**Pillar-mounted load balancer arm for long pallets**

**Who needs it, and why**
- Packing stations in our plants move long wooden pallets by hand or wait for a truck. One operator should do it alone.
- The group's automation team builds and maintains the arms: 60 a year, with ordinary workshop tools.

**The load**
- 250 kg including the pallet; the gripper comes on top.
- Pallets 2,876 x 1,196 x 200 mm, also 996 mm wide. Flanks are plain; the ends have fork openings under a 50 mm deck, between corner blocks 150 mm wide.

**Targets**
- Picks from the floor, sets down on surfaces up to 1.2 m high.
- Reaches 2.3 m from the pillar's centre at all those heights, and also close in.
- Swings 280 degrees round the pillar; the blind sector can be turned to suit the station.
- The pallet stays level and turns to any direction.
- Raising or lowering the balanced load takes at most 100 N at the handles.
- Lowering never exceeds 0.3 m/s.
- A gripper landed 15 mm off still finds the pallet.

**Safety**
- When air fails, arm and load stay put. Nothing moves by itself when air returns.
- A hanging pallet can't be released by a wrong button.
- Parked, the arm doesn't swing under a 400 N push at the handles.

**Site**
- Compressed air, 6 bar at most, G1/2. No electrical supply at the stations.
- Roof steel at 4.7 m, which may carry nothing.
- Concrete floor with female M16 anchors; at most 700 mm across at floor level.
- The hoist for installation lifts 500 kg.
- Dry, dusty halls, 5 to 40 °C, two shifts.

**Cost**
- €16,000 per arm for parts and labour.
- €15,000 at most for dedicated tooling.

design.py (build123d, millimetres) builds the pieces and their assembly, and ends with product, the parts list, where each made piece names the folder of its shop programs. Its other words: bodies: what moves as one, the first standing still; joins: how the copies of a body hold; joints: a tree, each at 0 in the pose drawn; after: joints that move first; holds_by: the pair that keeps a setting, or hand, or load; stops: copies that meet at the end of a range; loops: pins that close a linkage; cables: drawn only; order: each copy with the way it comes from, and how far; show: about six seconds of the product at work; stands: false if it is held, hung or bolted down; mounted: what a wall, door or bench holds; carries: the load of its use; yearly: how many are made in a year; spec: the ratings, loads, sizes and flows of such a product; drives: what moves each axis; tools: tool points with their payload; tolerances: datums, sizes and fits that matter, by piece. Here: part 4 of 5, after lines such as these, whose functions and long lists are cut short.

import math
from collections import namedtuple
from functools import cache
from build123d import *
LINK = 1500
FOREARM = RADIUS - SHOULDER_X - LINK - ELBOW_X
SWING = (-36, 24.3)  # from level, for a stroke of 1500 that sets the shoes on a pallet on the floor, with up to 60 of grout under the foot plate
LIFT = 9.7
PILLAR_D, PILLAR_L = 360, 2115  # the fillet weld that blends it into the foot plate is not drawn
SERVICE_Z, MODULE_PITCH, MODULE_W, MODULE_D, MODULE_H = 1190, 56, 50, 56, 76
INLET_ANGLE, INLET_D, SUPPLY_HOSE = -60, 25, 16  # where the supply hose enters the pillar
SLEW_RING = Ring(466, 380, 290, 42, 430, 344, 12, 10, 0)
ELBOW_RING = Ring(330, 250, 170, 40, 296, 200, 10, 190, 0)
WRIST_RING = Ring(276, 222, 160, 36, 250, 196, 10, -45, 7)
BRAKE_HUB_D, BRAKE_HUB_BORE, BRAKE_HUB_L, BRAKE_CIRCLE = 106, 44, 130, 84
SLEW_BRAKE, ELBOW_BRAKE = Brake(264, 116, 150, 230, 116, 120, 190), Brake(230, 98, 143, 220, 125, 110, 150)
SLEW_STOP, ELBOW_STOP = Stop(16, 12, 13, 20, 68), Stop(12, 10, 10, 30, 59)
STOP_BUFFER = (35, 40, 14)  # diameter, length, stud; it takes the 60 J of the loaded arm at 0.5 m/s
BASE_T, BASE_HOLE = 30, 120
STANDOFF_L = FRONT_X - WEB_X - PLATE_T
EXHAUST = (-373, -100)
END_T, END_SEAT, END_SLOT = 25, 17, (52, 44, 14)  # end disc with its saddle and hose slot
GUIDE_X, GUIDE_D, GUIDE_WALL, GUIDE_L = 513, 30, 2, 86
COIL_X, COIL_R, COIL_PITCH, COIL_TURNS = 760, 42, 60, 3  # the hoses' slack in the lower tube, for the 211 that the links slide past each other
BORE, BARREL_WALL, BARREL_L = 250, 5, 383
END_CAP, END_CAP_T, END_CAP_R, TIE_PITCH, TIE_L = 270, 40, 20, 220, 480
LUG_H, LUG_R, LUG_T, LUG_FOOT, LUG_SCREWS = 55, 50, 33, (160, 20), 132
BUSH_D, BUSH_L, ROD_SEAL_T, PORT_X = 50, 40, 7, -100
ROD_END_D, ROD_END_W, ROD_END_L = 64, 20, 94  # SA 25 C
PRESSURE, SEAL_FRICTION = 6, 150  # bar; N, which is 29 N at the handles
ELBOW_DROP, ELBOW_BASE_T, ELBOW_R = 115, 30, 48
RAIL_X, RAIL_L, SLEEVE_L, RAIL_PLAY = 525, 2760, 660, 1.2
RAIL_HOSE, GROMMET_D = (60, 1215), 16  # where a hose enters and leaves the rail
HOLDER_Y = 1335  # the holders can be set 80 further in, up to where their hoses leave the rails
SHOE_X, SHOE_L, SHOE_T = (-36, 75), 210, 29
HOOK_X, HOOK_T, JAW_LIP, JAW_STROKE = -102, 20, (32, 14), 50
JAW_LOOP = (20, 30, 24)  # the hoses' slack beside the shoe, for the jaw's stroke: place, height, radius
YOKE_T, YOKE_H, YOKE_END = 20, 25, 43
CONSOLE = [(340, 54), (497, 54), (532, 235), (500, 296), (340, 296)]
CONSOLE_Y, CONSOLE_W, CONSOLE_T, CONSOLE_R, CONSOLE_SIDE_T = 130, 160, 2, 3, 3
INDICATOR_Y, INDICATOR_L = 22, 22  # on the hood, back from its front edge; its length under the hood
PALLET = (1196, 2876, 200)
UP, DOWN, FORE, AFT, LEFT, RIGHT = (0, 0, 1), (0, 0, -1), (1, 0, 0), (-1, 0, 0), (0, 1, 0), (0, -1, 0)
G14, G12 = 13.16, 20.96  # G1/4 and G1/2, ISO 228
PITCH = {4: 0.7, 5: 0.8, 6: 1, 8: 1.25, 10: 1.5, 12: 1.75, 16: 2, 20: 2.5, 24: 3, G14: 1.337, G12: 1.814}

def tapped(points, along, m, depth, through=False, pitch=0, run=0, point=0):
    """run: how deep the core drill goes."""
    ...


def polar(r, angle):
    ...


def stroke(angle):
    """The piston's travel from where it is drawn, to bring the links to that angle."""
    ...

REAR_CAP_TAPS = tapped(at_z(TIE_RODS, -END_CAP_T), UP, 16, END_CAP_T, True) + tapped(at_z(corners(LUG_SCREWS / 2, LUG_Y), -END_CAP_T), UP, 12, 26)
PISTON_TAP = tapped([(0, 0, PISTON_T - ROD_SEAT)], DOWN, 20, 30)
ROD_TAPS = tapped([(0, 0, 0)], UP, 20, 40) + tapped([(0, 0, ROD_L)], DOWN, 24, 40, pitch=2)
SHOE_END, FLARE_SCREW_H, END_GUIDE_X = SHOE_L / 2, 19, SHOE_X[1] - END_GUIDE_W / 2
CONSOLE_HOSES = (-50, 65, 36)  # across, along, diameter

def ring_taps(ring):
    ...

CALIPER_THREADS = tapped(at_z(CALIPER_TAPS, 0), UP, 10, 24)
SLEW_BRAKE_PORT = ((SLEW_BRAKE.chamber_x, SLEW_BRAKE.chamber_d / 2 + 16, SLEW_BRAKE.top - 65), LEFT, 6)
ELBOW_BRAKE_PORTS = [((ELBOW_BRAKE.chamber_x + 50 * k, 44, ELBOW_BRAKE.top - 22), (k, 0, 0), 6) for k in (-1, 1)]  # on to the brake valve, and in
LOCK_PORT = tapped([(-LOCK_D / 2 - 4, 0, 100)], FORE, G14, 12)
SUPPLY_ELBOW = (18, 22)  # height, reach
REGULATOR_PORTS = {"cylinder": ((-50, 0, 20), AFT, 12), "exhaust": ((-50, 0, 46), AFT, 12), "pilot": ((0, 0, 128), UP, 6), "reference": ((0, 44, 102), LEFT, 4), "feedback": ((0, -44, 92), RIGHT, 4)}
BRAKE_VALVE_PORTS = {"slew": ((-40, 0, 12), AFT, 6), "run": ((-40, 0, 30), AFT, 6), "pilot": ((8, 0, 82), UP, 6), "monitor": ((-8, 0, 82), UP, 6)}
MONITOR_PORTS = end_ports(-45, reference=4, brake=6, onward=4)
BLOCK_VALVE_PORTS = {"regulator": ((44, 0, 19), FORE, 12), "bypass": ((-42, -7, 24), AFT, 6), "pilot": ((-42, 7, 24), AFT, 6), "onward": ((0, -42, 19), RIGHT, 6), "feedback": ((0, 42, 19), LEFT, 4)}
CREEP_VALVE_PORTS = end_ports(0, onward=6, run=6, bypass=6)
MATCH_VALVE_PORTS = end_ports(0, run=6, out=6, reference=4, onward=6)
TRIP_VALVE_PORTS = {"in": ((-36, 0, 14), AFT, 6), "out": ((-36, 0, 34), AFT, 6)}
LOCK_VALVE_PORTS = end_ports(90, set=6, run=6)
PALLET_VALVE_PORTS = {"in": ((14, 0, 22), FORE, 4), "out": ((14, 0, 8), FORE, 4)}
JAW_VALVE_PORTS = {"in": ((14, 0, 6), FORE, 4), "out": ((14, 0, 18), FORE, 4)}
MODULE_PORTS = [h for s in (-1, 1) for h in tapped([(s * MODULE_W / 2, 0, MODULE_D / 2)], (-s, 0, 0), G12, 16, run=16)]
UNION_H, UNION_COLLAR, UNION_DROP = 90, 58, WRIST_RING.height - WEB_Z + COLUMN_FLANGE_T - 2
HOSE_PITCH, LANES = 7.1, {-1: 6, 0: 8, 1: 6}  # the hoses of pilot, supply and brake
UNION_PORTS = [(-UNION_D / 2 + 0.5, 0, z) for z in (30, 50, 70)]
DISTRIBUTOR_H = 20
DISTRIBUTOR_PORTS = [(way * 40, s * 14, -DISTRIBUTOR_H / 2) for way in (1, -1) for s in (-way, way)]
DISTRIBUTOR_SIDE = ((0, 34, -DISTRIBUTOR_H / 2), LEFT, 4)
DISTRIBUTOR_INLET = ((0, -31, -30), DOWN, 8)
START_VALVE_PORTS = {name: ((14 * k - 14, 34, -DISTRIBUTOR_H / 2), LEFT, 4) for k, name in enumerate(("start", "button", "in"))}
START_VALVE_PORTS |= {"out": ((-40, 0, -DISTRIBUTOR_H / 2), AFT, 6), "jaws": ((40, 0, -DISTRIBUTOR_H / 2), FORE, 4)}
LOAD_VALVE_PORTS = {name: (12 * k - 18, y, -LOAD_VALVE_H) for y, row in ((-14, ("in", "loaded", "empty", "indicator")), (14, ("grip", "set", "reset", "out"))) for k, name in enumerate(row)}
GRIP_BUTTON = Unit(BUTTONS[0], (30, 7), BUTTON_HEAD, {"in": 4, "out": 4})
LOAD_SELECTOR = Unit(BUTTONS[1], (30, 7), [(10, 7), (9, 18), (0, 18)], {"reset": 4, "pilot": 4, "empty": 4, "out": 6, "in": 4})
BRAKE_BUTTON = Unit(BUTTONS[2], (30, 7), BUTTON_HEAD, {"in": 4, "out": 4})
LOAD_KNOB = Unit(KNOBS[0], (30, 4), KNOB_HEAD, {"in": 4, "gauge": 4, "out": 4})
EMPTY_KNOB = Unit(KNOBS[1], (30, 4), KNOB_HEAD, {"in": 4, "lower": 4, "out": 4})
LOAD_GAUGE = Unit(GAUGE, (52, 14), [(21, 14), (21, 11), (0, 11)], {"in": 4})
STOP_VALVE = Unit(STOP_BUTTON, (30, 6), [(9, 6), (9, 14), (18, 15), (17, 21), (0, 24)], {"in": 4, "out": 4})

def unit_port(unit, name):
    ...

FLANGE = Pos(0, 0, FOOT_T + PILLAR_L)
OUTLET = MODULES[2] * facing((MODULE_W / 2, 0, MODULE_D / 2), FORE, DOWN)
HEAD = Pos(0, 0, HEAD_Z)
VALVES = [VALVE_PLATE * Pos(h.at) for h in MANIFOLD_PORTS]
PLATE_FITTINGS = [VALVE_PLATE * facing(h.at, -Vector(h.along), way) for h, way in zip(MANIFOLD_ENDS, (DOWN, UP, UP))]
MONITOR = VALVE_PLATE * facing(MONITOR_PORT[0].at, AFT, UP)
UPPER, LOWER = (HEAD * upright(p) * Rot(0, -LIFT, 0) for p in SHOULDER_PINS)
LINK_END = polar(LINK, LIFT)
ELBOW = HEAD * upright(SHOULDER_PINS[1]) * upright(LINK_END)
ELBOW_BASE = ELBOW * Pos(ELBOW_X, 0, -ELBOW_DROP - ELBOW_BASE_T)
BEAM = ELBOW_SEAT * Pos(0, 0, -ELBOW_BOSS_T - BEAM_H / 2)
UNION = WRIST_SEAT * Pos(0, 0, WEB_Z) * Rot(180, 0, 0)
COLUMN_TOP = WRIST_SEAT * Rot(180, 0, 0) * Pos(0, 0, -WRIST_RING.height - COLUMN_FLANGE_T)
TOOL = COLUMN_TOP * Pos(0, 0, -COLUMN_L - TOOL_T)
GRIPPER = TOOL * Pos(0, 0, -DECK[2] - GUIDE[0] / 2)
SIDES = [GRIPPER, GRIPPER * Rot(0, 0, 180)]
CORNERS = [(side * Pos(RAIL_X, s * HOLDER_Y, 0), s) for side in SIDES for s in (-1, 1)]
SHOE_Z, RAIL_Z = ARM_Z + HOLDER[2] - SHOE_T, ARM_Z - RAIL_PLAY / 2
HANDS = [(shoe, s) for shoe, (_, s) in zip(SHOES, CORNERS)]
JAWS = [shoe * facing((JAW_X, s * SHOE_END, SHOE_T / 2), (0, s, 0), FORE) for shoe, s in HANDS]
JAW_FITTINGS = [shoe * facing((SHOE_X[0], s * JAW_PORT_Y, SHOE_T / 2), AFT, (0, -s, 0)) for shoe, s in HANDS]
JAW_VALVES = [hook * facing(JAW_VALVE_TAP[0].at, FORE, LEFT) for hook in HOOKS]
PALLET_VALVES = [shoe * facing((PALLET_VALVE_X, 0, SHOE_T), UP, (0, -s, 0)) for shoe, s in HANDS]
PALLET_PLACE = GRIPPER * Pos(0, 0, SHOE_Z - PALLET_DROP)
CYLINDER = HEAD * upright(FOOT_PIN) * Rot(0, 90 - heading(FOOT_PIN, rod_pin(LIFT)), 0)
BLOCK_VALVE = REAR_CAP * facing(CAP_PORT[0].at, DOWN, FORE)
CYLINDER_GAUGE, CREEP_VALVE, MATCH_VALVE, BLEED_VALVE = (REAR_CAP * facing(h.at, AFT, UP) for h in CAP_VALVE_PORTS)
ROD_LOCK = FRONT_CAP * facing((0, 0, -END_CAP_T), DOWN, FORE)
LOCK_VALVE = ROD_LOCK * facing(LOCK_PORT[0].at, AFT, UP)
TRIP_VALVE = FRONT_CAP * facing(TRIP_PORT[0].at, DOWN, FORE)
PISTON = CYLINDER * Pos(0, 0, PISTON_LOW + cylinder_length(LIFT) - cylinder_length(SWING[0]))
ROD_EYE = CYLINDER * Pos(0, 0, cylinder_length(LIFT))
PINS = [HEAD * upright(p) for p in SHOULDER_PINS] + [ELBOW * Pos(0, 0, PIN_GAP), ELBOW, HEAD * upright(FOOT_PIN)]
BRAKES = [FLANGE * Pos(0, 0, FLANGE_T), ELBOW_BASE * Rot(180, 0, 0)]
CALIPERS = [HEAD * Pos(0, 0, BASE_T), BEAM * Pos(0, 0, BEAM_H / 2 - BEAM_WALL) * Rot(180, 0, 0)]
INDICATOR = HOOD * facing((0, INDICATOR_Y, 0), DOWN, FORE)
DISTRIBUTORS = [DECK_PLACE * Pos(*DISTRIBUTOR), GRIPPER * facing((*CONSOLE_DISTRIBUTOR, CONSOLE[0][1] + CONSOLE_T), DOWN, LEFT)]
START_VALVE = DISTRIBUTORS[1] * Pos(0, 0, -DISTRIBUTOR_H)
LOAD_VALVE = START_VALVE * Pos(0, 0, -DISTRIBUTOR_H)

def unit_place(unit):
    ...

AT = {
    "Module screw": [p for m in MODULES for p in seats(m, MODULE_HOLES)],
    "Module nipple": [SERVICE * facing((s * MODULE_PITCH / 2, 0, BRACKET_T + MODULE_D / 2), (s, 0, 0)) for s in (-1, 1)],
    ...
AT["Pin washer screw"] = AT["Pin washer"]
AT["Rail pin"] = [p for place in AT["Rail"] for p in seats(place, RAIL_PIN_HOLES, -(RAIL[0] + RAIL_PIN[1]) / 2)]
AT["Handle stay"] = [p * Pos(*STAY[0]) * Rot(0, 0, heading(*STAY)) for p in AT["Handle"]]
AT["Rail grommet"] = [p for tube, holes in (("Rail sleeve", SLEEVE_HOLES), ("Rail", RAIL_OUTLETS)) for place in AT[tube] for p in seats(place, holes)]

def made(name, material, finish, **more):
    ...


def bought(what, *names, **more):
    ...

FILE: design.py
def female(holes):
    return [{"male": False, "d": h.d, "pitch": h.pitch, "from": list(h.at), "to": list(Vector(h.at) + Vector(h.along) * h.depth)} for h in holes]


def male(d, z0, z1, pitch=0):
    return [{"male": True, "d": d, "pitch": pitch or PITCH[d], "from": [0, 0, z0], "to": [0, 0, z1]}]


def slewing_ring(name, ring, outer_grams, inner_grams):
    what = f"four-point contact slewing ring {ring.outside} x {ring.bore} x {ring.height}, sealed"
    return {**bought(what, f"{name} outer ring", material="alloy steel 42CrMo4", finish="steel", grams=outer_grams),
            **bought(what, f"{name} inner ring", material="alloy steel 42CrMo4", finish="steel", grams=inner_grams, threads=female(ring_taps(ring)))}


def some(name, *numbers):
    return [f"{name}-{n}" for n in numbers]


def every(*names):
    return [f"{name}-{n + 1}" for name in names for n in range(len(AT[name]))]


def one(*names):
    return [f"{name}-1" for name in names]


def spot(frame, point=(0, 0, 0)):
    return [round(v, 3) for v in (frame * Pos(point)).position]


def way(frame, direction=UP):
    return [round(v, 5) for v in ((frame * Pos(direction)).position - frame.position).normalized()]


def put(copies, direction=None, travel=100, **more):
    copies = copies if isinstance(copies, list) else [copies]
    return {"put": copies, **({"from": list(direction), "travel": travel} if direction else {}), **more}


def drive(name, travel, *numbers, places=None):
    """Steps for screws, pins and the like, each along its own axis."""
    places, ways = places or AT[name], {}
    for n in numbers or range(1, len(places) + 1):
        ways.setdefault(tuple(v + 0.0 for v in way(places[n - 1])), []).append(f"{name}-{n}")
    return [put(copies, direction, travel) for direction, copies in ways.items()]


def group(name, steps, direction, travel):
    return [{"group": name, "steps": steps}, put("@" + name, direction, travel)]


def bearings(pin):
    """Steps for the two bearings of that pin, and their shims."""
    return [step for n, side in ((2 * pin - 1, RIGHT), (2 * pin, LEFT)) for step in (put(some("Bearing outer ring", n) + some("Bearing inner ring", n), side, 60), put(some("Bearing shim", n), side, 40))]


def link_steps(tube, first):
    return [put(one(tube)), *drive("End disc", 40, first, first + 1), put(some("Link hub", first), way(UPPER, AFT), 80), put(some("Link hub", first + 1), way(UPPER, FORE), 80)]


def pivot(pin):
    """What stays with that pin while the link turns."""
    return some("Pivot pin", pin) + some("Bearing inner ring", 2 * pin - 1, 2 * pin) + some("Bearing shim", 2 * pin - 1, 2 * pin)


def via(body, frame, point, direction):
    return [body, spot(frame, point), way(frame, direction)]


def hose(d, *through):
    return {"d": d, "finish": "black plastic", "through": list(through)}


def out_of(body, frame, port):
    return via(body, frame, port[0], port[1])


def into(body, frame, port):
    return via(body, frame, port[0], -Vector(port[1]))


def coil(lane):
    """The slack in the lower tube: the three hoses lie side by side in one helix."""
    lead = COIL_PITCH / (2 * math.pi * COIL_R)
    return [via("lower link", LOWER, (COIL_X - 9 * lane + COIL_PITCH * k / 4, *polar(COIL_R, 90 * k)), (lead, *polar(1, 90 * k + 90))) for k in range(4 * COIL_TURNS + 1)]


def along_links(lane):
    """From the head into the upper tube, over to the lower one and down through the elbow's hub."""
    y, slot = lane * HOSE_PITCH, -END_SLOT[0]
    return [via("head", HEAD, (160, 45 + y, 600), UP), via("head", HEAD, (90, 95 + y, 770), (-0.4, 0, 1)), via("head", HEAD, (25, y, 1080), UP),
            via("upper link", UPPER, (0, y, slot - 1), FORE), via("upper link", UPPER, (80, y, slot), FORE), via("upper link", UPPER, (GUIDE_X - 70, y, 15), FORE),
            via("upper link", UPPER, (GUIDE_X, y, -55), DOWN), via("upper link", UPPER, (GUIDE_X, y, -152), DOWN),
            via("lower link", LOWER, (COIL_X - 90, y, -COIL_R), FORE), *coil(lane), via("lower link", LOWER, (COIL_X + COIL_PITCH * COIL_TURNS + 90, y, COIL_R), FORE),
            via("lower link", LOWER, (LINK - 200, y, slot), FORE), via("lower link", LOWER, (LINK - 80, y, slot), FORE), via("lower link", LOWER, (LINK, y, slot - 1), FORE),
            via("elbow", ELBOW_BASE, (0, y, ELBOW_BASE_T), DOWN), via("elbow", ELBOW_BASE, (0, y, -BRAKE_HUB_L - 20), DOWN)]


def to_union(lane):
    return [via("forearm", BEAM, (FOREARM - 350, 0, 20 * lane - 10), FORE), via("forearm", UNION, UNION_PORTS[lane + 1], FORE)]


def under_brake(lane):
    return via("forearm", BEAM, (95, lane * HOSE_PITCH, -76), FORE)


def plug(unit, name, direction=UP):
    """A hose's end in that port; UP runs into it."""
    return via("column", unit_place(unit), unit_port(unit, name), direction)


def through_floor(x, y, way):
    """Through the grommet in the console's floor, UP or DOWN."""
    return [via("column", GRIPPER, (CONSOLE[0][0] + CONSOLE_HOSES[1] + x, CONSOLE_Y + CONSOLE_HOSES[0] + y, z), way) for z in (45, 85)[::way[2]]]


def down_column(lane):
    """From the rotary union into the console."""
    y = 12 * lane
    return [via("column", UNION, (0, y, -UNION_DROP), DOWN), via("column", GRIPPER, (0, y, 50), DOWN), via("column", GRIPPER, (0, y, 25), DOWN), via("column", GRIPPER, (45, y, -18), FORE), via("column", GRIPPER, (130, y, -18), FORE),
            via("column", GRIPPER, (CONSOLE[0][0], CONSOLE_Y + CONSOLE_HOSES[0] + 8 * lane, -18), FORE), *through_floor(0, 8 * lane, UP)]


def in_console(point, direction):
    return via("column", GRIPPER, point, direction)


def jumper(a, a_port, b, b_port):
    """A loop behind the console's front, from one unit to another."""
    start, end = plug(a, a_port, DOWN), plug(b, b_port)
    across = Vector(end[1]) - Vector(start[1])
    middle = Vector(start[1]) + across / 2 + Vector(start[2]) * min(across.length / 2, 40)
    return hose(4, start, ["column", list(middle), list(across.normalized())], end)


def at_load_valve(name, direction):
    """A hose's end in that port; UP runs into it."""
    return via("column", LOAD_VALVE, LOAD_VALVE_PORTS[name], direction)


def load_line(name, *rest):
    """From the load valve upward."""
    x, y, z = LOAD_VALVE_PORTS[name]
    return hose(4, at_load_valve(name, DOWN), via("column", LOAD_VALVE, (x, y, z - 4), DOWN), *rest)


def feed(k):
    """From the console's distributor upward."""
    mouth = DISTRIBUTOR_PORTS[k]
    return [via("column", DISTRIBUTORS[1], mouth, (mouth[0], 0, 0)), via("column", DISTRIBUTORS[1], (1.4 * mouth[0], mouth[1], mouth[2] - 16), DOWN)]


def backward(points):
    return [[body, point, [-v for v in direction]] for body, point, direction in points[::-1]]


def on_shoe(k, point, direction):
    """Given for a left shoe."""
    shoe, s = HANDS[k]
    return via("column", shoe, (point[0], s * point[1], point[2]), (direction[0], s * direction[1], direction[2]))


def into_rail(k, aside, z):
    """Through the sleeve, toward that corner; aside and z: the hose's place in the bundle."""
    side, s, near, h = SIDES[k // 2], CORNERS[k][1], RAIL_HOSE[0], RAIL_Z + z
    return [*[via("column", side, (RAIL_X - x, s * (near - aside), h), FORE) for x in (50, 18)], via("column", side, (RAIL_X + aside, s * (near + 18), h), (0, s, 0))]


def out_of_rail(k, way, aside, z):
    """At that corner, through the outer (1) or the inner wall, and on toward the shoe."""
    y, h = RAIL_HOSE[1] - HOLDER_Y, RAIL_Z - SHOE_Z + z
    return [on_shoe(k, (way * (3 - aside), y - 15, h), LEFT), on_shoe(k, (18 * way, y + aside, h), (way, 0, 0)), on_shoe(k, (way * (44 - aside), y + 26, h), LEFT)]


def along_rail(k, way):
    return on_shoe(k, (10 * way, RAIL_HOSE[1] - HOLDER_Y - 150, RAIL_Z - SHOE_Z - 10), LEFT)


def jaw_hose(k):
    mouth = DISTRIBUTOR_PORTS[k]
    return hose(4, via("column", DISTRIBUTORS[0], mouth, (mouth[0], 0, 0)), via("column", SIDES[k // 2], (330 if k < 2 else -60, CORNERS[k][1] * RAIL_HOSE[0], 8), FORE), *into_rail(k, 0, 2.5), *out_of_rail(k, -1, 0, 2.5),
                on_shoe(k, (-40, -56, 48), (0, 1, -1.1)), on_shoe(k, (SHOE_X[0] - 10, -8, SHOE_T / 2), LEFT), via("column", JAW_FITTINGS[k], (10, 0, 10), AFT))


def to_pallet_valve(k, name, from_sleeve):
    """From the sleeve, or along the rail from its other end."""
    start = [*into_rail(k, 2.2, -1.3), *out_of_rail(k, 1, 0, 2.1)] if from_sleeve else [along_rail(k, 1), *out_of_rail(k, 1, 0, -2.1)]
    return [*start, on_shoe(k, (44, -56, 58) if name == "in" else (57, -56, 52), (0, 1, -0.3)), into("column", PALLET_VALVES[k], PALLET_VALVE_PORTS[name])]


def to_jaw_valve(k, name, from_sleeve):
    """Likewise, and through a loop that draws together as the jaw opens."""
    aside, (y, z, r), jaw = 2.2 if from_sleeve else -2.2, JAW_LOOP, f"jaw {k + 1}"
    start = into_rail(k, -2.2, -1.3) if from_sleeve else [along_rail(k, -1)]
    loop = [on_shoe(k, (HOOK_X + aside + 3 * (4 - n), y + polar(r, 90 - 90 * n)[0], z + polar(r, 90 - 90 * n)[1]), (-0.08, *polar(1, -90 * n))) for n in range(5)]
    behind = SHOE_END + YOKE_T + JAW_VALVE_PORTS[name][0][2]
    over = [[jaw, *on_shoe(k, (HOOK_X + aside, *point), way)[1:]] for point, way in (((behind - r, z + r), LEFT), ((behind, z), DOWN))]
    return [*start, *out_of_rail(k, -1, aside, -1.3), on_shoe(k, (aside - 62, -62, 59), (-1, 1.2, 0)), *loop, *over, into(jaw, JAW_VALVES[k], JAW_VALVE_PORTS[name])]


def in_series(start, to_valve, end):
    """From the console through that valve of all four corners, and back."""
    return [hose(4, *start, *to_valve(1, "in", True)), hose(4, *backward(to_valve(1, "out", False)), *to_valve(0, "in", False)), hose(4, *backward(to_valve(0, "out", True)), *to_valve(3, "in", True)),
            hose(4, *backward(to_valve(3, "out", False)), *to_valve(2, "in", False)), hose(4, *backward(to_valve(2, "out", True)), *end)]


def on_cylinder(point, direction):
    return via("cylinder", CYLINDER, point, direction)


S355, S235, DC01, TURNING, STAINLESS = "structural steel S355", "mild steel S235", "steel DC01", "free-cutting steel 11SMnPb30", "stainless steel 304"
ALU, ALU_SHEET, ALU_PROFILE = "aluminium 6061-T6", "aluminium 5052-H32", "aluminium 6063-T6"
BLACK, CHARCOAL, GREY, DARK_STEEL, PANEL = "#1c1c1e paint", "#3c3c3f paint", "#8e8f91 paint", "#4a4b4e paint", "#262628 plastic"
SCREW = {"finish": "blackened steel"}
NECK_THREAD = male(22, 0, -12, 1.5)
BEARING_NAME = "sealed spherical roller bearing 22207 2RS C3, 35 x 72 x 28, greased for life"
CALIPER_NAME, ELBOW_CALIPER_NAME = "spring-applied, air-released disc brake caliper with tandem chamber, 12.5 kN", "spring-applied, air-released disc brake caliper, 6 kN"
ROD_END_NAME, UNION_NAME, CARTRIDGE_NAME = "PTFE-lined rod end SA 25 C, M24 x 2", "three-way pneumatic rotary union, 10 bar", "single-acting screw-in air cylinder 16 x 50, return spring 20 to 35 N"
AXIS = way(CYLINDER)
BACK = [-v for v in AXIS]
STROKE = [stroke(angle) for angle in SWING]
SET_DOWN = math.degrees(math.asin((LINK_END[1] - PALLET_PLACE.position.Z + PALLET[2] + 0.2) / LINK))  # the links' angle with the pallet on the floor
THRUST = round(PRESSURE / 10 * math.pi * BORE ** 2 / 4 - SEAL_FRICTION, -2)
SLEW_TURN, ELBOW_TURN = 180 - SLEW_STOP.angle, 180 - ELBOW_STOP.angle
PANEL_UNITS = one("Grip button", "Load selector", "Brake button", "Load regulator", "Empty regulator", "Gauge", "Stop valve")
FOUR = (1, 2, 3, 4)
SHOE_NAMES = [f"Shoe {hand}-{n}" for n in (1, 2) for hand in ("right", "left")]

product = {
    "name": "Pillar-mounted pneumatic load balancer arm, 250 kg",
    "yearly": 60,
    "pieces": {
        **made("Foot plate", S355, BLACK), **made("Pillar tube", S355, BLACK), **made("Pillar collar", S355, BLACK), **made("Top flange", S355, BLACK), **made("Service bracket", S235, BLACK),
        **made("Brake hub", ALU, "aluminium"), **made("Brake disc", "stainless steel 430", "steel"), **made("Elbow disc", "stainless steel 430", "steel"),
        **made("Slew dog", S355, DARK_STEEL), **made("Elbow dog", S355, DARK_STEEL), **made("Slew stop", S355, BLACK), **made("Elbow stop", S355, CHARCOAL),
        **made("Base plate", ALU, BLACK), **made("Foot bar", ALU, BLACK), **made("Side plate right", ALU, BLACK), **made("Side plate left", ALU, BLACK),
        **made("Front plate", ALU, BLACK), **made("Frame spacer", ALU, BLACK), **made("Valve plate", ALU, "aluminium"),
        **made("Side cover right", ALU_SHEET, GREY), **made("Side cover left", ALU_SHEET, GREY), **made("Front cover", ALU_SHEET, GREY), **made("Rear cover", ALU_SHEET, GREY), **made("Roof", ALU_SHEET, BLACK),
        **made("Large panel", "ABS", PANEL), **made("Small panel", "ABS", PANEL), **made("Front panel", "ABS", PANEL),
        **made("Pivot pin", "alloy steel 42CrMo4", "steel"), **made("Bearing shim", TURNING, "blackened steel"), **made("Pivot cap", ALU, BLACK), **made("Pin washer", TURNING, "blackened steel"),
        **made("Upper tube", S355, BLACK), **made("Lower tube", S355, BLACK), **made("End disc", S355, BLACK), **made("Link hub", S355, BLACK), **made("Hose guide", S235, BLACK),
        **made("Lever cheek right", S355, BLACK), **made("Lever cheek left", S355, BLACK), **made("Rod pin", "alloy steel 42CrMo4", "zinc steel"), **made("Rod boss", S355, BLACK),
        **made("Rear cap", ALU, "aluminium", threads=female(REAR_CAP_TAPS)), **made("Front cap", ALU, "aluminium"), **made("Cylinder lug", ALU, "aluminium"), **made("Barrel", ALU_PROFILE, "aluminium"),
        **made("Piston", ALU, "aluminium", threads=female(PISTON_TAP)), **made("Piston rod", "hardened shaft steel", "chrome", threads=female(ROD_TAPS)),
        **made("Elbow cheek right", ALU, BLACK), **made("Elbow cheek left", ALU, BLACK), **made("Elbow base", ALU, DARK_STEEL),
        **made("Forearm beam", ALU_PROFILE, CHARCOAL), **made("Elbow boss", ALU, CHARCOAL), **made("Wrist boss", ALU, CHARCOAL), **made("Hatch", ALU_SHEET, CHARCOAL),
        **made("Forearm cover right", ALU_SHEET, GREY), **made("Forearm cover left", ALU_SHEET, GREY), **made("End cap", "PETG", "#3c3c3f plastic"), **made("End plate", "ABS", PANEL),
        **made("Column flange", S355, CHARCOAL), **made("Column plate", S355, CHARCOAL), **made("Column tube", S355, CHARCOAL), **made("Tool flange", S355, CHARCOAL),
        **made("Gripper deck", S355, BLACK), **made("Arm guide", S355, BLACK), **made("Gripper arm", S355, BLACK), **made("Rail sleeve", S355, BLACK), **made("Rail block", S355, BLACK), **made("Rail", S355, BLACK),
        **made("Corner holder", S355, "blackened steel"), **made("Shoe right", ALU, BLACK), **made("Shoe left", ALU, BLACK),
        **made("Jaw", S355, BLACK), **made("Jaw yoke", S355, BLACK), **made("Jaw pin", "alloy steel 42CrMo4", "steel"), **made("Steady pin", "alloy steel 42CrMo4", "steel"),
        **made("Side stop", S355, "blackened steel"), **made("End guide", S355, "blackened steel"),
        **made("Console foot", S355, BLACK), **made("Console shelf", S355, BLACK), **made("Console tray", DC01, CHARCOAL), **made("Console side", DC01, CHARCOAL), **made("Console hood", DC01, CHARCOAL), **made("Cross bar", S235, CHARCOAL),
        **made("Handle", STAINLESS, "steel"), **made("Handle stay", STAINLESS, "steel"), **made("Handle post", STAINLESS, "steel"),
        **bought("ISO4762 M12x60", "Bar screw"), **bought("ISO4762 M12x50", "Slew outer screw", **SCREW), **bought("ISO4762 M12x45", "Flange screw", "Slew caliper screw", "Rod lock screw"), **bought("ISO4762 M12x40", "Slew inner screw", "Side plate screw", "Lug screw"),
        **bought("ISO4762 M12x35", "Dog screw", **SCREW), **bought("ISO4762 M12x20", "Column screw", "Tool screw"), **bought("ISO4762 M10x160", "Disc screw"), **bought("ISO4762 M10x45", "Elbow outer screw", **SCREW),
        **bought("ISO4762 M10x40", "Elbow inner screw", "Wrist outer screw", **SCREW), **bought("ISO4762 M10x30", "Wrist inner screw", **SCREW), **bought("ISO4762 M10x20", "Arm index screw", **SCREW),
        **bought("ISO4762 M8x30", "Shoe screw"), **bought("ISO4762 M6x50", "Valve plate screw"), **bought("ISO4762 M6x20", "Union screw"),
        **bought("ISO4762 M6x12", "Handle screw"), **bought("ISO4762 M6x10", "Console screw"),
        **bought("ISO4762 M5x65", "Module screw", **SCREW), **bought("ISO4762 M5x75", "Console distributor screw"), **bought("ISO4762 M5x25", "Distributor screw"),
        **bought("ISO10642 M12x35", "Spacer screw", **SCREW), **bought("ISO10642 M10x35", "Cheek screw", **SCREW), **bought("ISO10642 M10x25", "Elbow caliper screw", **SCREW),
        **bought("ISO10642 M8x30", "Front plate screw", "Pivot cap screw", **SCREW), **bought("ISO10642 M8x25", "Pin washer screw", **SCREW), **bought("ISO10642 M5x30", "Jaw screw", **SCREW),
        **bought("ISO7380 M6x20", "Side stop screw", **SCREW), **bought("ISO7380 M6x20", "End guide screw", finish="zinc steel"), **bought("ISO7380 M5x10", "Beam screw", **SCREW),
        **bought("ISO7380 M5x12", "Side cover screw", "Skirt screw", "Rear cover screw", finish="zinc steel"), **bought("ISO7380 M5x12", "Side panel screw", "Hood screw", **SCREW),
        **bought("ISO7380 M5x16", "Front panel screw", "End cap screw", **SCREW), **bought("ISO7380 M5x10", "Hatch screw", "Forearm cover screw", finish="zinc steel"),
        **bought("ISO4017 M10x30", "Rail bolt"), **bought("ISO4026 M8x16", "Arm set screw", **SCREW), **bought(f"ROD M16x{TIE_L}", "Tie rod"), **bought("ROD M20x60", "Piston stud"),
        **bought("ISO4032 M16", "Tie rod nut"), **bought("ISO4032 M10", "Rail nut"), **bought("ISO7089 M16", "Tie rod washer"), **bought("ISO4035 M24x2", "Lock nut"), **bought("INSERT M5x8", "End cap insert"),
        **bought("ISO2338 10x30", "Bar dowel"), **bought("ISO2338 12x35", "Cheek dowel", "Side plate dowel", **SCREW),
        **bought("spring pin ISO 8752 6 x 50", "Rail pin", material="spring steel", finish="blackened steel", grams=7),
        **bought("ORING 244x3.5", "Cap seal", material="rubber NBR"), **bought("low-friction pneumatic lip seal 250 x 230 x 14, for dry air", "Piston seal", material="rubber NBR", finish="black rubber", grams=90),
        **bought("circlip DIN 471 25 x 1.2", "Circlip", material="spring steel", finish="blackened steel", grams=2, flexible=True),
        **bought("PTFE guide tape 15 x 1.5, for a bore of 250", "Guide band", material="PTFE", finish="brown plastic", grams=38, flexible=True),
        **bought("sintered bronze bush 40 x 50 x 40", "Rod bush", material="sintered bronze", finish="bronze", grams=190),
        **bought("sintered bronze bush 16 x 20 x 30, 16 H7 when pressed in", "Jaw bush", material="sintered bronze", finish="bronze", grams=23),
        **bought("metal-cased rod seal and wiper 40 x 50 x 7", "Rod seal", material="rubber NBR", finish="black rubber", grams=8),
        **bought("polyurethane buffer ring 80 x 50 x 10", "Buffer", material="TPU", finish="yellow plastic", grams=36),
        **bought("rubber grommet 25 x 21", "Pillar grommet", material="rubber NBR", finish="black rubber", grams=4),
        **bought("rubber cable sleeve 26 x 22 x 90, with a collar", "Guide liner", material="rubber NBR", finish="black rubber", grams=17),
        **bought("rubber grommet 16 x 12", "Rail grommet", material="rubber NBR", finish="black rubber", grams=1),
        **bought("rubber grommet 36 x 32", "Console grommet", material="rubber NBR", finish="black rubber", grams=2),
        **bought("hexagon standoff M5 x 45, male and female", "Standoff", material="steel", finish="zinc steel", grams=18, threads=male(5, 0, -10) + female(tapped([(0, 0, STANDOFF_L)], DOWN, 5, 14))),
        **bought("ribbed tube plug 40 x 40", "Rail plug", material="LDPE", finish="black plastic", grams=9),
        **bought("adjustable clamping lever M8 x 25", "Clamp lever", material="steel", finish=BLACK, grams=105, threads=male(8, 0, 25)),
        **bought("shoulder screw ISO 7379 16 x 40, M12, 12.9", "Slew stop pin", material="alloy steel 42CrMo4", grams=115, threads=male(12, 0, -18), **SCREW),
        **bought("shoulder screw ISO 7379 12 x 40, M10, 12.9", "Elbow stop pin", material="alloy steel 42CrMo4", grams=62, threads=male(10, 0, -16), **SCREW),
        **bought("cellular polyurethane buffer 35 x 40 with stud M8, 65 J", "Slew buffer", "Elbow buffer", material="TPU", finish="black plastic", grams=35, threads=male(8, 0, -STOP_BUFFER[2])),
        **slewing_ring("Slew", SLEW_RING, 16000, 13500), **slewing_ring("Elbow", ELBOW_RING, 9700, 7200), **slewing_ring("Wrist", WRIST_RING, 4800, 4400),
        **bought(BEARING_NAME, "Bearing outer ring", material="bearing steel 100Cr6", finish="steel", grams=280), **bought(BEARING_NAME, "Bearing inner ring", material="bearing steel 100Cr6", finish="steel", grams=240),
        **bought(ROD_END_NAME, "Rod end", material="steel C45", finish="zinc steel", grams=490, threads=male(24, -41, -ROD_END_L, 2)), **bought(ROD_END_NAME, "Rod end ball", material="bearing steel 100Cr6", finish="steel", grams=70),
        **bought(CALIPER_NAME, "Brake caliper", material="ductile iron", finish="red paint", grams=9500), **bought(CALIPER_NAME, "Brake pad", material="bakelite", finish="brown plastic", grams=30),
        **bought(ELBOW_CALIPER_NAME, "Elbow caliper", material="ductile iron", finish="red paint", grams=5500, threads=female(CALIPER_THREADS)), **bought(ELBOW_CALIPER_NAME, "Elbow pad", material="bakelite", finish="brown plastic", grams=30),
        **bought("spring-applied, air-released rod lock for a 40 rod, 40 kN both ways", "Rod lock", material="steel C45", finish="blackened steel", grams=16500, threads=female(LOCK_PORT)),
        **bought(UNION_NAME, "Union stator", material=ALU, finish="aluminium", grams=620), **bought(UNION_NAME, "Union rotor", material="stainless steel 303", finish="steel", grams=1900),
        **bought(CARTRIDGE_NAME, "Jaw cylinder", material="brass C360", finish="brass", grams=75, threads=male(20, 0, -14, 1.5)),
        **bought(CARTRIDGE_NAME, "Jaw piston", material="stainless steel 303", finish="steel", grams=36, threads=female(tapped([(0, 0, 0)], DOWN, 5, 13))),
        **bought("lockable shut-off and exhaust valve G1/2", "Shut-off valve", material=ALU, finish=PANEL, grams=560, threads=female(MODULE_PORTS)),
        **bought("filter regulator G1/2 with gauge, 0.5 to 7 bar", "Filter regulator", material=ALU, finish="#3c3c3f plastic", grams=820, threads=female(MODULE_PORTS)),
        **bought("mist separator G1/2", "Mist separator", material=ALU, finish=PANEL, grams=640, threads=female(MODULE_PORTS)),
        **bought("double nipple G1/2 with sealing rings", "Module nipple", material="brass C360", finish="chrome", grams=55, threads=male(G12, 3, 15) + male(G12, -3, -15)),
        **bought("push-in fitting G1/2 for 16 hose", "Inlet fitting", material="brass C360", finish="black plastic", grams=50, threads=male(G12, 0, -12)),
        **bought("push-in elbow G1/2 for 16 hose", "Outlet fitting", "Supply fitting", material="brass C360", finish="chrome", grams=80, threads=male(G12, 0, -12)),
        **bought("push-in elbow G1/4 for 12 hose", "Exhaust fitting", material="brass C360", finish="chrome", grams=40, threads=male(G14, 0, -9)),
        **bought("push-in elbow G1/4 for 8 hose", "Branch fitting", material="brass C360", finish="chrome", grams=25, threads=male(G14, 0, -9)),
        **bought("push-in elbow M5 for 4 hose", "Jaw fitting", material="brass C360", finish="chrome", grams=6, threads=male(5, 0, -4)),
        **bought("blanking plug G1/4", "Gallery plug", material="brass C360", finish="chrome", grams=22, threads=male(G14, 0, -9)),
        **bought("throttle silencer G1/4, orifice 4", "Silencer", material="sintered bronze", finish="black plastic", grams=20, threads=male(G14, 0, -9)),
        **bought("soft-seated cartridge check valve G1/2, 0.03 bar", "Check valve", material="brass C360", finish="brass", grams=115, threads=male(G12, 0, -13)),

        **bought("differential pressure monitor G1/4: vents its line while the supply is less than 0.1 bar above the reference", "Supply monitor", material=ALU, finish="aluminium", grams=170, threads=male(G14, 0, -8)),
        **bought("relief valve G1/4 with hand vent, set to 6.5 bar", "Relief valve", material="brass C360", finish="brass", grams=190, threads=male(G14, 0, -8)),
        **bought("air-piloted high-flow precision regulator G1/2 with feedback port, 0.1 to 6 bar", "Precision regulator", material=ALU, finish="grey paint", grams=850, threads=male(G12, 0, -12)),
        **bought("air-piloted 3/2 brake valve G1/4, spring return", "Brake valve", material=ALU, finish="aluminium", grams=240, threads=male(G14, 0, -8)),
        **bought("air-piloted 2/2 blocking valve with hose-break valve G1/2", "Blocking valve", material=ALU, finish="blue paint", grams=260, threads=male(G12, 0, -13)),
        **bought("air-piloted 2/2 blocking valve G1/4, orifice 2.5", "Creep valve", material=ALU, finish="blue paint", grams=160, threads=male(G14, 0, -8)),
        **bought("differential pressure valve 3/2 G1/4, open within 0.1 bar of its reference", "Match valve", material=ALU, finish="aluminium", grams=170, threads=male(G14, 0, -8)),
        **bought("self-holding air-piloted 3/2 valve with quick exhaust G1/4", "Lock valve", material=ALU, finish="aluminium", grams=160, threads=male(G14, 0, -8)),
        **bought("push-button bleed valve G1/4 with silencer", "Bleed valve", material="brass C360", finish="brass", grams=140, threads=male(G14, 0, -8)),
        **bought("pressure gauge 40, G1/4 at the back, 0 to 10 bar", "Cylinder gauge", material=STAINLESS, finish="chrome", grams=70, threads=male(G14, 0, -10)),
        **bought("two-way excess-flow valve with silencer G1/2", "Cushion valve", material="brass C360", finish="brass", grams=150, threads=male(G12, 0, -13)),
        **bought("latching 3/2 valve with a diaphragm pilot G1/4, 30 mbar over or under", "Trip valve", material=ALU, finish="aluminium", grams=160, threads=male(G14, 0, -8)),
        **bought("plunger valve 3/2 M10 x 1 for 4 hose, 4 N, switches at 2 of 18 travel", "Pallet valve", material="brass C360", finish="chrome", grams=45, threads=male(10, 0, -12, 1)),
        **bought("short plunger valve 3/2 M10 x 1 for 4 hose, 4 N, switches at 2 of 14 travel", "Jaw valve", material="brass C360", finish="black plastic", grams=35, threads=male(10, 0, -12, 1)),
        **bought("air-piloted valve 2 x 3/2 for 4 hose, spring return, with an overriding reset pilot", "Load valve", material=ALU, finish="aluminium", grams=140),
        **bought("self-holding air-piloted start valve 3/2 for 4 and 6 hose, spring return, inlet orifice 1", "Start valve", material=ALU, finish="aluminium", grams=120),
        **bought("five-way distributor for 4 hose", "Distributor", material=ALU, finish="aluminium", grams=110),
        **bought("distributor from 8 hose to five of 4", "Console distributor", material=ALU, finish="aluminium", grams=120),
        **bought("spring-return push-button valve 3/2 for 4 hose, M22", "Grip button", material="PA6-GF30", finish=PANEL, grams=50, threads=NECK_THREAD),
        **bought("spring-centred push-pull button valve 3/3 for 4 hose, shut in the middle, M22", "Brake button", material="PA6-GF30", finish=PANEL, grams=50, threads=NECK_THREAD),
        **bought("spring-centred selector with two 3/2 valves, M22", "Load selector", material="PA6-GF30", finish=PANEL, grams=90, threads=NECK_THREAD),
        **bought("relieving panel regulator 0.1 to 6 bar, M22", "Empty regulator", material="PA6-GF30", finish=PANEL, grams=70, threads=NECK_THREAD),
        **bought("relieving panel regulator 0.1 to 6 bar with gauge port, M22", "Load regulator", material="PA6-GF30", finish=PANEL, grams=70, threads=NECK_THREAD),
        **bought("panel pressure gauge 50, 0 to 10 bar", "Gauge", material=STAINLESS, finish="chrome", grams=90, threads=NECK_THREAD),
        **bought("latching mushroom stop valve 3/2, M22", "Stop valve", material="PA6-GF30", finish="#5a1512 plastic", grams=70, threads=NECK_THREAD),
        **bought("domed pneumatic indicator for 4 hose, M22", "Hook indicator", material="PA6-GF30", finish=PANEL, grams=15, threads=NECK_THREAD),
        **bought("panel nut M22 x 1.5", "Panel nut", material="brass C360", finish="chrome", grams=10, threads=female(tapped([(0, 0, 0)], UP, 22, 5, pitch=1.5))),
        **bought("wooden pallet 2876 x 1196", "Pallet", material="spruce", finish="#e0a66c wood", grams=95000, prop=True),
    },
    "bodies": {
        "pillar": one("Foot plate", "Pillar tube", "Pillar collar", "Top flange"),
        "head": one("Slew inner ring", "Base plate", "Slew dog", "Brake caliper", "Side plate right", "Side plate left", "Front plate", "Valve plate", "Relief valve", "Precision regulator", "Brake valve", "Branch fitting",
                    "Gallery plug", "Check valve", "Supply monitor", "Supply fitting", "Exhaust fitting", "Silencer", "Side cover right", "Side cover left", "Front cover", "Rear cover", "Roof", "Front panel")
        + [c for name in ("Dog screw", "Brake pad", "Foot bar", "Large panel", "Small panel") for c in some(name, 1, 2)] + pivot(1) + pivot(2) + pivot(5) + some("Pin washer", 5, 6) + some("Pin washer screw", 5, 6)
        + every("Slew inner screw", "Slew caliper screw", "Bar dowel", "Bar screw", "Side plate dowel", "Side plate screw", "Front plate screw", "Frame spacer", "Spacer screw", "Valve plate screw", "Standoff",
                "Side cover screw", "Skirt screw", "Rear cover screw", "Side panel screw", "Front panel screw", "Pivot cap", "Pivot cap screw"),
        "upper link": one("Upper tube", "Lever cheek right", "Lever cheek left", "Hose guide", "Guide liner", "Rod pin", "Circlip", "Rod end ball") + some("End disc", 1, 2) + some("Link hub", 1, 2) + every("Rod boss") + some("Bearing outer ring", 1, 2, 5, 6),
        "lower link": one("Lower tube") + some("End disc", 3, 4) + some("Link hub", 3, 4) + some("Bearing outer ring", 3, 4, 7, 8),
        "cylinder": one("Rear cap", "Blocking valve", "Cylinder gauge", "Creep valve", "Match valve", "Bleed valve", "Barrel", "Front cap", "Cushion valve", "Rod bush", "Rod seal", "Rod lock", "Lock valve", "Trip valve")
        + some("Cylinder lug", 1, 2) + some("Bearing outer ring", 9, 10) + every("Cap seal", "Lug screw", "Rod lock screw", "Buffer", "Tie rod", "Tie rod washer", "Tie rod nut"),
        "piston": one("Piston", "Piston seal", "Guide band", "Piston stud", "Piston rod", "Lock nut", "Rod end"),
        "elbow": one("Elbow cheek right", "Elbow cheek left", "Elbow base", "Elbow inner ring") + every("Cheek screw", "Cheek dowel", "Elbow inner screw") + pivot(3) + pivot(4) + some("Pin washer", *FOUR) + some("Pin washer screw", *FOUR)
        + ["Elbow dog-1", "Brake hub-2", "Elbow disc-1"] + some("Dog screw", 3, 4) + some("Disc screw", *range(9, 17)),
        "forearm": one("Forearm beam", "Elbow boss", "Wrist boss", "Elbow outer ring", "Wrist outer ring", "Hatch", "Forearm cover right", "Forearm cover left", "Union stator", "Elbow caliper", "Elbow stop")
        + some("End cap", 1, 2)
        + every("Elbow pad", "Elbow stop pin", "Elbow buffer", "Elbow outer screw", "Wrist outer screw", "Elbow caliper screw", "Hatch screw", "Forearm cover screw", "Beam screw", "End plate", "End cap insert", "End cap screw", "Union screw"),
        "column": one("Wrist inner ring", "Union rotor", "Column flange", "Column plate", "Column tube", "Tool flange", "Gripper deck", "Console foot", "Console shelf", "Console tray", "Console grommet", "Console hood",
                      "Hook indicator", "Distributor", "Console distributor", "Start valve", "Load valve", "Pallet")
        + PANEL_UNITS + SHOE_NAMES + some("Cross bar", 1, 2) + [c for name in ("Corner holder", "Jaw cylinder", "Jaw fitting", "Pallet valve", "Side stop", "End guide") for c in some(name, *FOUR)]
        + every("Wrist inner screw", "Column screw", "Tool screw", "Arm guide", "Gripper arm", "Rail sleeve", "Rail block", "Rail bolt", "Rail nut", "Rail", "Rail pin", "Rail plug", "Rail grommet", "Clamp lever", "Arm set screw", "Arm index screw", "Shoe screw",
                "End guide screw", "Distributor screw", "Jaw bush", "Side stop screw", "Console distributor screw", "Console screw", "Console side", "Hood screw", "Handle", "Handle stay", "Handle post", "Handle screw", "Panel nut"),
        **{f"jaw {n}": [f"{name}-{n}" for name in ("Jaw", "Jaw yoke", "Jaw piston", "Jaw screw", "Jaw pin", "Steady pin", "Jaw valve")] for n in FOUR},
    },
    "joins": [
        # MAG fillet welds; the forearm's are MIG and the handles' TIG
        # The elbow boss is welded through in its seat's bevels, with a fillet all round inside and one outside on the slopes; its flange's rim stays free for the stop block
        *[[a, b, "weld"] for a, b in [
            ("Foot plate-1", "Pillar tube-1"), ("Pillar collar-1", "Pillar tube-1"), ("Service bracket-1", "Pillar tube-1"), ("Hose guide-1", "Upper tube-1"),
            *[(f"End disc-{n}", other) for n in FOUR for other in (f"Link hub-{n}", "Upper tube-1" if n < 3 else "Lower tube-1")],
            *[(cheek, other) for cheek in one("Lever cheek right", "Lever cheek left") for other in one("Upper tube", "Link hub")],
            *zip(every("Rod boss"), one("Lever cheek right", "Lever cheek left")), *zip(some("Jaw", *FOUR), some("Jaw yoke", *FOUR)),
            ("Elbow boss-1", "Forearm beam-1"), ("Wrist boss-1", "Forearm beam-1"), ("Column plate-1", "Column tube-1"), ("Tool flange-1", "Column tube-1"),
            *[(f"Arm guide-{n}", "Gripper deck-1") for n in FOUR], *[(f"{name}-{n}", f"Rail sleeve-{(n + 1) // 2}") for name in ("Gripper arm", "Rail block") for n in FOUR],
            ("Console foot-1", "Gripper arm-1"), ("Console shelf-1", "Console foot-1"), *[(side, other) for side in every("Console side") for other in ("Console tray-1", "Cross bar-1", "Cross bar-2")],
            *zip(every("Handle stay"), every("Handle")), *zip(every("Handle post"), [c for n in (1, 2) for c in (f"Handle-{n}", f"Handle-{n}", f"Handle stay-{n}")])]],
        *[[f"Bearing outer ring-{n + 1}", seat, "press"] for n, seat in enumerate(some("Link hub", 1, 1, 3, 3, 2, 2, 4, 4) + some("Cylinder lug", 1, 2))],
        *[[dowel, "Base plate-1", "press"] for dowel in every("Bar dowel")], *[[dowel, "Elbow base-1", "press"] for dowel in every("Cheek dowel")],
        *[[f"Side plate dowel-{n}", f"Foot bar-{(n + 1) // 2}", "press"] for n in FOUR],
        *[[f"{name}-{n}", f"Jaw yoke-{n}", "press"] for name in ("Jaw pin", "Steady pin") for n in FOUR],
        # Dowels, spring pins, bushes, rod seal and plugs are drawn at their nominal size; the interference lies in their own tolerance
        *[[f"Jaw bush-{n + 1}", SHOE_NAMES[n // 2], "press"] for n in range(8)],
        *[[f"{name}-{n}", f"Rail-{(n + 1) // 2}", "press"] for name in ("Rail plug", "Rail pin") for n in FOUR],
        ["Rod bush-1", "Front cap-1", "press"], ["Rod seal-1", "Front cap-1", "press"],
        # The grommets are pushed in and hold by their ribs
        *[[f"Rail grommet-{n + 1}", tube, "press"] for n, tube in enumerate(some("Rail sleeve", 1, 1, 2, 2) + some("Rail", 1, 1, 1, 1, 2, 2, 2, 2))],
        ["Pillar grommet-1", "Pillar tube-1", "press"], ["Guide liner-1", "Hose guide-1", "press"], ["Console grommet-1", "Console tray-1", "press"],
        *[[f"End cap insert-{n}", f"End cap-{2 - n % 2}", "press"] for n in FOUR],  # melted in with a hot tip
        ["Piston seal-1", "Piston-1", "press"],  # stretched into its groove
        ["Buffer-1", "Rear cap-1", "glue"], ["Buffer-2", "Front cap-1", "glue"], ["End plate-1", "End cap-1", "glue"], ["End plate-2", "End cap-2", "glue"],
    ],
    "joints": [
        {"name": "slew", "type": "hinge", "on": "pillar", "moves": "head", "at": spot(HEAD), "axis": UP, "range": [-SLEW_TURN, SLEW_TURN], "holds_by": ["Brake caliper-1", "Brake disc-1"]},
        {"name": "lift", "type": "hinge", "on": "head", "moves": "upper link", "at": spot(UPPER), "axis": RIGHT, "range": [angle - LIFT for angle in SWING]},
        {"name": "lower shoulder", "type": "hinge", "on": "head", "moves": "lower link", "at": spot(LOWER), "axis": RIGHT},
        {"name": "elbow level", "type": "hinge", "on": "upper link", "moves": "elbow", "at": spot(PINS[2]), "axis": RIGHT},
        {"name": "cylinder tilt", "type": "hinge", "on": "head", "moves": "cylinder", "at": spot(CYLINDER), "axis": RIGHT},
        {"name": "stroke", "type": "slide", "on": "cylinder", "moves": "piston", "at": spot(PISTON), "axis": AXIS, "range": STROKE},
        {"name": "elbow", "type": "hinge", "on": "elbow", "moves": "forearm", "at": spot(ELBOW_BASE), "axis": UP, "range": [-ELBOW_TURN, ELBOW_TURN],
         "after": {"wrist": 95}, "holds_by": ["Elbow caliper-1", "Elbow disc-1"]},  # the long pallet is turned to pass the pillar
        {"name": "wrist", "type": "hinge", "on": "forearm", "moves": "column", "at": spot(COLUMN_TOP), "axis": UP, "holds_by": "hand"},
        *[{"name": f"jaw {n}", "type": "slide", "on": "column", "moves": f"jaw {n}", "at": spot(jaw), "axis": way(jaw), "range": [0, JAW_STROKE]} for n, jaw in zip(FOUR, JAWS)],
    ],
    "loops": [{"between": ["lower link", "elbow"], "at": spot(ELBOW), "axis": RIGHT}, {"between": ["piston", "upper link"], "at": spot(ROD_EYE), "axis": RIGHT}],
    "stops": [
        {"joint": "slew", "at": -SLEW_TURN, "between": ["Slew dog-1", "Slew buffer-1"]}, {"joint": "slew", "at": SLEW_TURN, "between": ["Slew dog-1", "Slew buffer-2"]},
        {"joint": "elbow", "at": -ELBOW_TURN, "between": ["Elbow dog-1", "Elbow buffer-2"]}, {"joint": "elbow", "at": ELBOW_TURN, "between": ["Elbow dog-1", "Elbow buffer-1"]},
        {"joint": "stroke", "at": STROKE[0], "between": ["Piston-1", "Buffer-1"]}, {"joint": "stroke", "at": STROKE[1], "between": ["Piston-1", "Buffer-2"]},
        *[stop for n in FOUR for stop in ({"joint": f"jaw {n}", "at": 0, "between": [f"Jaw yoke-{n}", SHOE_NAMES[n - 1]]}, {"joint": f"jaw {n}", "at": JAW_STROKE, "between": [f"Jaw piston-{n}", f"Jaw cylinder-{n}"]})],
    ],
    # The operator pushes slew, elbow and wrist; air only lifts and opens the jaws and brakes.
    "drives": [
        # The speed is that of the empty arm rising; it is 40 at full load, and the silencer's orifice holds any descent to 45. The brake is the rod lock
        {"joint": "stroke", "by": ["Barrel-1", "Piston-1"], "rated": THRUST, "peak": THRUST, "speed": 100, "brake": True},
        *[{"joint": f"jaw {n}", "by": [f"Jaw cylinder-{n}", f"Jaw piston-{n}"], "rated": 85, "peak": 85, "speed": 100} for n in FOUR],
    ],
    "tools": [{"on": "Tool flange-1", "at": spot(TOOL), "payload_kg": 250}],
    # There are no electrics. One supply: works air at 6 bar, G1/2, through the service unit on the pillar to the valve plate (16 hose).
    # Everything draws its air from behind the plate's check valve, so a sagging supply takes none back.
    # Working circuit: precision regulator, 12 hose, blocking valve, cylinder; the creep valve bypasses the blocking valve and passes air for 0.1 m/s at the gripper.
    # A 4 hose feeds the cylinder's own pressure back to the regulator, whose exhaust goes to the silencer under the head; its orifice holds any descent to 0.23 m/s.
    # Control circuit: valve plate, 8 hose, rotary union, console distributor; from there the empty and the load regulator (with the gauge).
    # The load valve passes one of the two on, through the selector and a 6 hose, to the precision regulator's pilot. The stop valve is not in this circuit: on a stop the balance stays.
    # Start circuit: console distributor, stop valve, start valve, 6 hose, elbow caliper, the brake valve's pilot, supply monitor.
    # Pulling the brake button sets the start valve, which holds itself by its own outlet; pushing the button, the stop valve or the monitor drops it, and only the button sets it again.
    # The monitor vents that line as soon as the supply is less than 0.1 bar above the balance pilot, that is, while the air still carries the load.
    # Run circuit: the brake valve feeds the slew caliper, and by a hose of its own the creep valve's pilot, the match valve, the trip valve and the lock valve.
    # So a start first lets the cylinder creep to the pilot's pressure. Within 0.1 bar (95 N at the gripper) the match valve opens the blocking valve and sets the lock valve, which frees the rod lock and holds itself.
    # Whenever cylinder and pilot part by more than that, the blocking valve shuts again and the arm can only creep. Without run air both valves shut, and the lock valve vents the rod lock on the spot.
    # Interlock: the four jaw valves, in series, hold the load valve at "loaded" only while every hook is shut and feels the pallet over its lip; the indicator on the hood shows it.
    # The four pallet valves, in series, override it to "empty" while every shoe is down on the pallet; a hanging pallet lies clear of their feelers. "Lift" on the selector vents that override.
    # "Lower" passes the empty pilot while it is held, and the load creeps down until the shoes reach the pallet; let go too soon, it gets the loaded pilot again.
    # Jaws: stop valve, the load valve's second pole (open only at "empty"), grip button, deck distributor, a 4 hose to each cylinder. They open while the button is held; a loaded jaw's friction is more than its cylinder gives.
    # If the load tears away, the hooks lose it and the pilot falls to "empty". In a rise or fall faster than 0.6 m/s the cushion valve shuts on the rush of air and throws the trip valve, which vents the rod lock until the next start.
    # Lock-out: shut the valve on the pillar and take off the head's covers, which keep the operator from these valves; work the relief valve's hand vent, and press the bleed valve on the rear cap until the gauge beside it reads zero.
    "cables": [
        hose(SUPPLY_HOSE, via("pillar", OUTLET, (SUPPLY_ELBOW[1], 0, SUPPLY_ELBOW[0]), FORE), *[via("pillar", Location(), (*polar(PILLAR_D / 2 - depth, INLET_ANGLE), SERVICE_Z), (*polar(-1, INLET_ANGLE), 0)) for depth in (4, 40)],
             via("pillar", Location(), (0, 0, SERVICE_Z + 200), UP), via("pillar", FLANGE, (0, 0, 0), UP), via("pillar", BRAKES[0], (0, 0, BRAKE_HUB_L + 15), UP),
             via("head", HEAD, (66, -68, 204), (0.7, -0.7, 0.15)), via("head", PLATE_FITTINGS[0], (SUPPLY_ELBOW[1], 0, SUPPLY_ELBOW[0]), AFT)),
        hose(12, out_of("head", VALVES[1], REGULATOR_PORTS["cylinder"]), via("head", HEAD, (22, -2, 325), (-0.5, 0, -0.8)), on_cylinder((165, 66, 88), DOWN),
             on_cylinder((112, 58, 34), (-1, -0.4, 0)), into("cylinder", BLOCK_VALVE, BLOCK_VALVE_PORTS["regulator"])),
        hose(4, out_of("head", VALVES[1], REGULATOR_PORTS["feedback"]), via("head", HEAD, (105, -72, 455), (-1, 0, -0.6)), on_cylinder((155, -72, 88), DOWN),
             on_cylinder((112, -76, 34), AFT), on_cylinder((PORT_X + 36, -78, LUG_H - 19), AFT), into("cylinder", BLOCK_VALVE, BLOCK_VALVE_PORTS["feedback"])),
        hose(12, out_of("head", VALVES[1], REGULATOR_PORTS["exhaust"]), via("head", HEAD, (26, -35, 340), (-0.55, -0.35, -0.8)), via("head", HEAD, (-90, -104, 130), (-0.55, 0, -0.8)),
             via("head", HEAD, (-200, EXHAUST[1], BASE_T + 16), AFT), via("head", HEAD, (EXHAUST[0] + 20, EXHAUST[1], BASE_T + 16), AFT)),
        hose(4, out_of("head", VALVES[1], REGULATOR_PORTS["reference"]), via("head", HEAD, (122, 62, 466), (-1, 0, -0.5)), via("head", HEAD, (38, 34, 330), (-0.2, 0, -1)), into("head", MONITOR, MONITOR_PORTS["reference"])),
        hose(4, out_of("head", MONITOR, MONITOR_PORTS["onward"]), via("head", HEAD, (-20, 10, 225), (-0.55, -0.4, -0.8)), on_cylinder((155, -56, 88), DOWN), on_cylinder((112, -64, 28), AFT), on_cylinder((0, -66, 28), AFT),
             on_cylinder((-190, -45, 24), AFT), into("cylinder", MATCH_VALVE, MATCH_VALVE_PORTS["reference"])),
        hose(6, out_of("head", VALVES[2], BRAKE_VALVE_PORTS["monitor"]), via("head", HEAD, (100, 74, 468), (-1, 0, -0.7)), via("head", HEAD, (30, 56, 335), (-0.2, 0, -1)), into("head", MONITOR, MONITOR_PORTS["brake"])),
        hose(6, out_of("head", VALVES[2], BRAKE_VALVE_PORTS["slew"]), via("head", HEAD, (66, 88, 330), DOWN), via("head", CALIPERS[0], (SLEW_BRAKE.chamber_x - 15, 115, 170), (0.3, 0, -1)), into("head", CALIPERS[0], SLEW_BRAKE_PORT)),
        hose(6, out_of("head", VALVES[2], BRAKE_VALVE_PORTS["run"]), via("head", HEAD, (38, 86, 340), (-0.55, 0, -0.8)), on_cylinder((160, 86, 88), DOWN), on_cylinder((112, 86, 28), AFT), on_cylinder((0, 84, 28), AFT),
             on_cylinder((-190, 56, 24), (-1, -0.2, 0)), into("cylinder", CREEP_VALVE, CREEP_VALVE_PORTS["run"])),
        hose(6, out_of("cylinder", BLOCK_VALVE, BLOCK_VALVE_PORTS["bypass"]), on_cylinder((-193, 12, 28), AFT), on_cylinder((-214, 14, 49), UP), into("cylinder", CREEP_VALVE, CREEP_VALVE_PORTS["bypass"])),
        hose(6, out_of("cylinder", CREEP_VALVE, CREEP_VALVE_PORTS["onward"]), on_cylinder((-218, 0, 85), RIGHT), into("cylinder", MATCH_VALVE, MATCH_VALVE_PORTS["run"])),
        hose(6, out_of("cylinder", MATCH_VALVE, MATCH_VALVE_PORTS["out"]), on_cylinder((-215, -13, 53), DOWN), on_cylinder((-193, -11, 31), FORE), into("cylinder", BLOCK_VALVE, BLOCK_VALVE_PORTS["pilot"])),
        hose(6, out_of("cylinder", MATCH_VALVE, MATCH_VALVE_PORTS["onward"]), on_cylinder((-222, -42, 108), UP), on_cylinder((-168, -58, 230), UP), via("cylinder", ROD_LOCK, (-168, -58, -36), UP),
             via("cylinder", ROD_LOCK, (-118, -62, 14), FORE), into("cylinder", TRIP_VALVE, TRIP_VALVE_PORTS["in"])),
        hose(6, out_of("cylinder", TRIP_VALVE, TRIP_VALVE_PORTS["out"]), via("cylinder", ROD_LOCK, (-155, -48, 75), (0, 1, 0.6)), into("cylinder", LOCK_VALVE, LOCK_VALVE_PORTS["run"])),
        hose(6, out_of("cylinder", BLOCK_VALVE, BLOCK_VALVE_PORTS["onward"]), on_cylinder((-152, 108, 75), UP), on_cylinder((-168, 58, 230), UP), via("cylinder", ROD_LOCK, (-168, 30, 50), UP),
             into("cylinder", LOCK_VALVE, LOCK_VALVE_PORTS["set"])),
        hose(LANES[0], via("head", PLATE_FITTINGS[1], (18, 0, 14), FORE), via("head", HEAD, (166, 74, 490), (0, -0.55, 1)), *along_links(0), under_brake(0), *to_union(0)),
        hose(LANES[-1], out_of("head", VALVES[1], REGULATOR_PORTS["pilot"]), *along_links(-1), under_brake(-1), *to_union(-1)),
        hose(LANES[1], out_of("head", VALVES[2], BRAKE_VALVE_PORTS["pilot"]), *along_links(1), into("forearm", CALIPERS[1], ELBOW_BRAKE_PORTS[0])),
        hose(LANES[1], out_of("forearm", CALIPERS[1], ELBOW_BRAKE_PORTS[1]), *to_union(1)),
        hose(LANES[0], *down_column(0), in_console((387, 112, 150), (-0.5, 1, 0)), into("column", DISTRIBUTORS[1], DISTRIBUTOR_INLET)),
        hose(LANES[-1], *down_column(-1), plug(LOAD_SELECTOR, "out")),
        hose(LANES[1], *down_column(1)[:-1], in_console((405, 88, 68), UP), into("column", START_VALVE, START_VALVE_PORTS["out"])),
        hose(4, out_of("column", DISTRIBUTORS[1], DISTRIBUTOR_SIDE), in_console((456, 150, 90), UP), in_console((446, 164, 145), UP), plug(STOP_VALVE, "in")),
        hose(4, plug(STOP_VALVE, "out", DOWN), in_console((440, 176, 140), DOWN), in_console((449, 160, 102), DOWN), into("column", START_VALVE, START_VALVE_PORTS["in"])),
        hose(4, out_of("column", START_VALVE, START_VALVE_PORTS["button"]), in_console((450, 143, 104), UP), plug(BRAKE_BUTTON, "in")),
        hose(4, plug(BRAKE_BUTTON, "out", DOWN), in_console((450, 131, 104), DOWN), into("column", START_VALVE, START_VALVE_PORTS["start"])),
        hose(4, out_of("column", START_VALVE, START_VALVE_PORTS["jaws"]), in_console((396, 201, 104), UP), in_console((388, 165, 156), RIGHT), at_load_valve("in", UP)),
        hose(4, *feed(1), plug(EMPTY_KNOB, "in")), hose(4, *feed(2), plug(LOAD_KNOB, "in")),
        load_line("empty", in_console((410, 172, 152), (1, 0.5, 0)), in_console((434, 184, 126), DOWN), plug(EMPTY_KNOB, "out")),
        load_line("loaded", in_console((406, 122, 150), (1, -1.2, 0)), in_console((432, 98, 126), DOWN), plug(LOAD_KNOB, "out")),
        load_line("indicator", in_console((358, 160, 170), UP), in_console((400, 150, 246), (1, -0.25, 0)), via("column", INDICATOR, (0, 0, -INDICATOR_L), UP)),
        load_line("out", plug(LOAD_SELECTOR, "pilot")), load_line("reset", plug(LOAD_SELECTOR, "reset")), load_line("grip", plug(GRIP_BUTTON, "in")),
        jumper(EMPTY_KNOB, "lower", LOAD_SELECTOR, "empty"), jumper(LOAD_KNOB, "gauge", LOAD_GAUGE, "in"),
        hose(4, plug(GRIP_BUTTON, "out", DOWN), in_console((392, 72, 150), DOWN), *through_floor(-11, 3, DOWN), in_console((340, 85, 10), AFT),
             via("column", DISTRIBUTORS[0], (45, 80, -DISTRIBUTOR_H / 2), AFT), into("column", DISTRIBUTORS[0], DISTRIBUTOR_SIDE)),
        *[jaw_hose(k) for k in range(4)],
        *in_series([*feed(0), in_console((374, 135, 205), (0.3, -1, 0)), *through_floor(11, 4, DOWN)], to_jaw_valve,
                   [in_console((370, RAIL_HOSE[0] + 6, -3), FORE), *through_floor(-11, -3, UP), in_console((402, 108, 175), (0.2, 1, 0)), at_load_valve("set", UP)]),
        *in_series([*feed(3), in_console((382, 82, 112), UP), in_console((399, 66, 134), (1, -0.2, 0)), in_console((417, 72, 112), DOWN), *through_floor(11, -3, DOWN)], to_pallet_valve,
                   [in_console((368, RAIL_HOSE[0] - 3, -3), FORE), *through_floor(-7, -10, UP), in_console((404, 84, 175), (0.2, 0.6, 1)), plug(LOAD_SELECTOR, "in")]),
    ],
    # Screws, stop pins and the piston's stud go in with thread locker, and the air fittings with thread sealant.
    "order": [
        put("Foot plate-1"), put("Pillar tube-1", UP), put("Pillar collar-1", UP), put("Service bracket-1", RIGHT), put("Top flange-1", UP), *drive("Flange screw", 70),
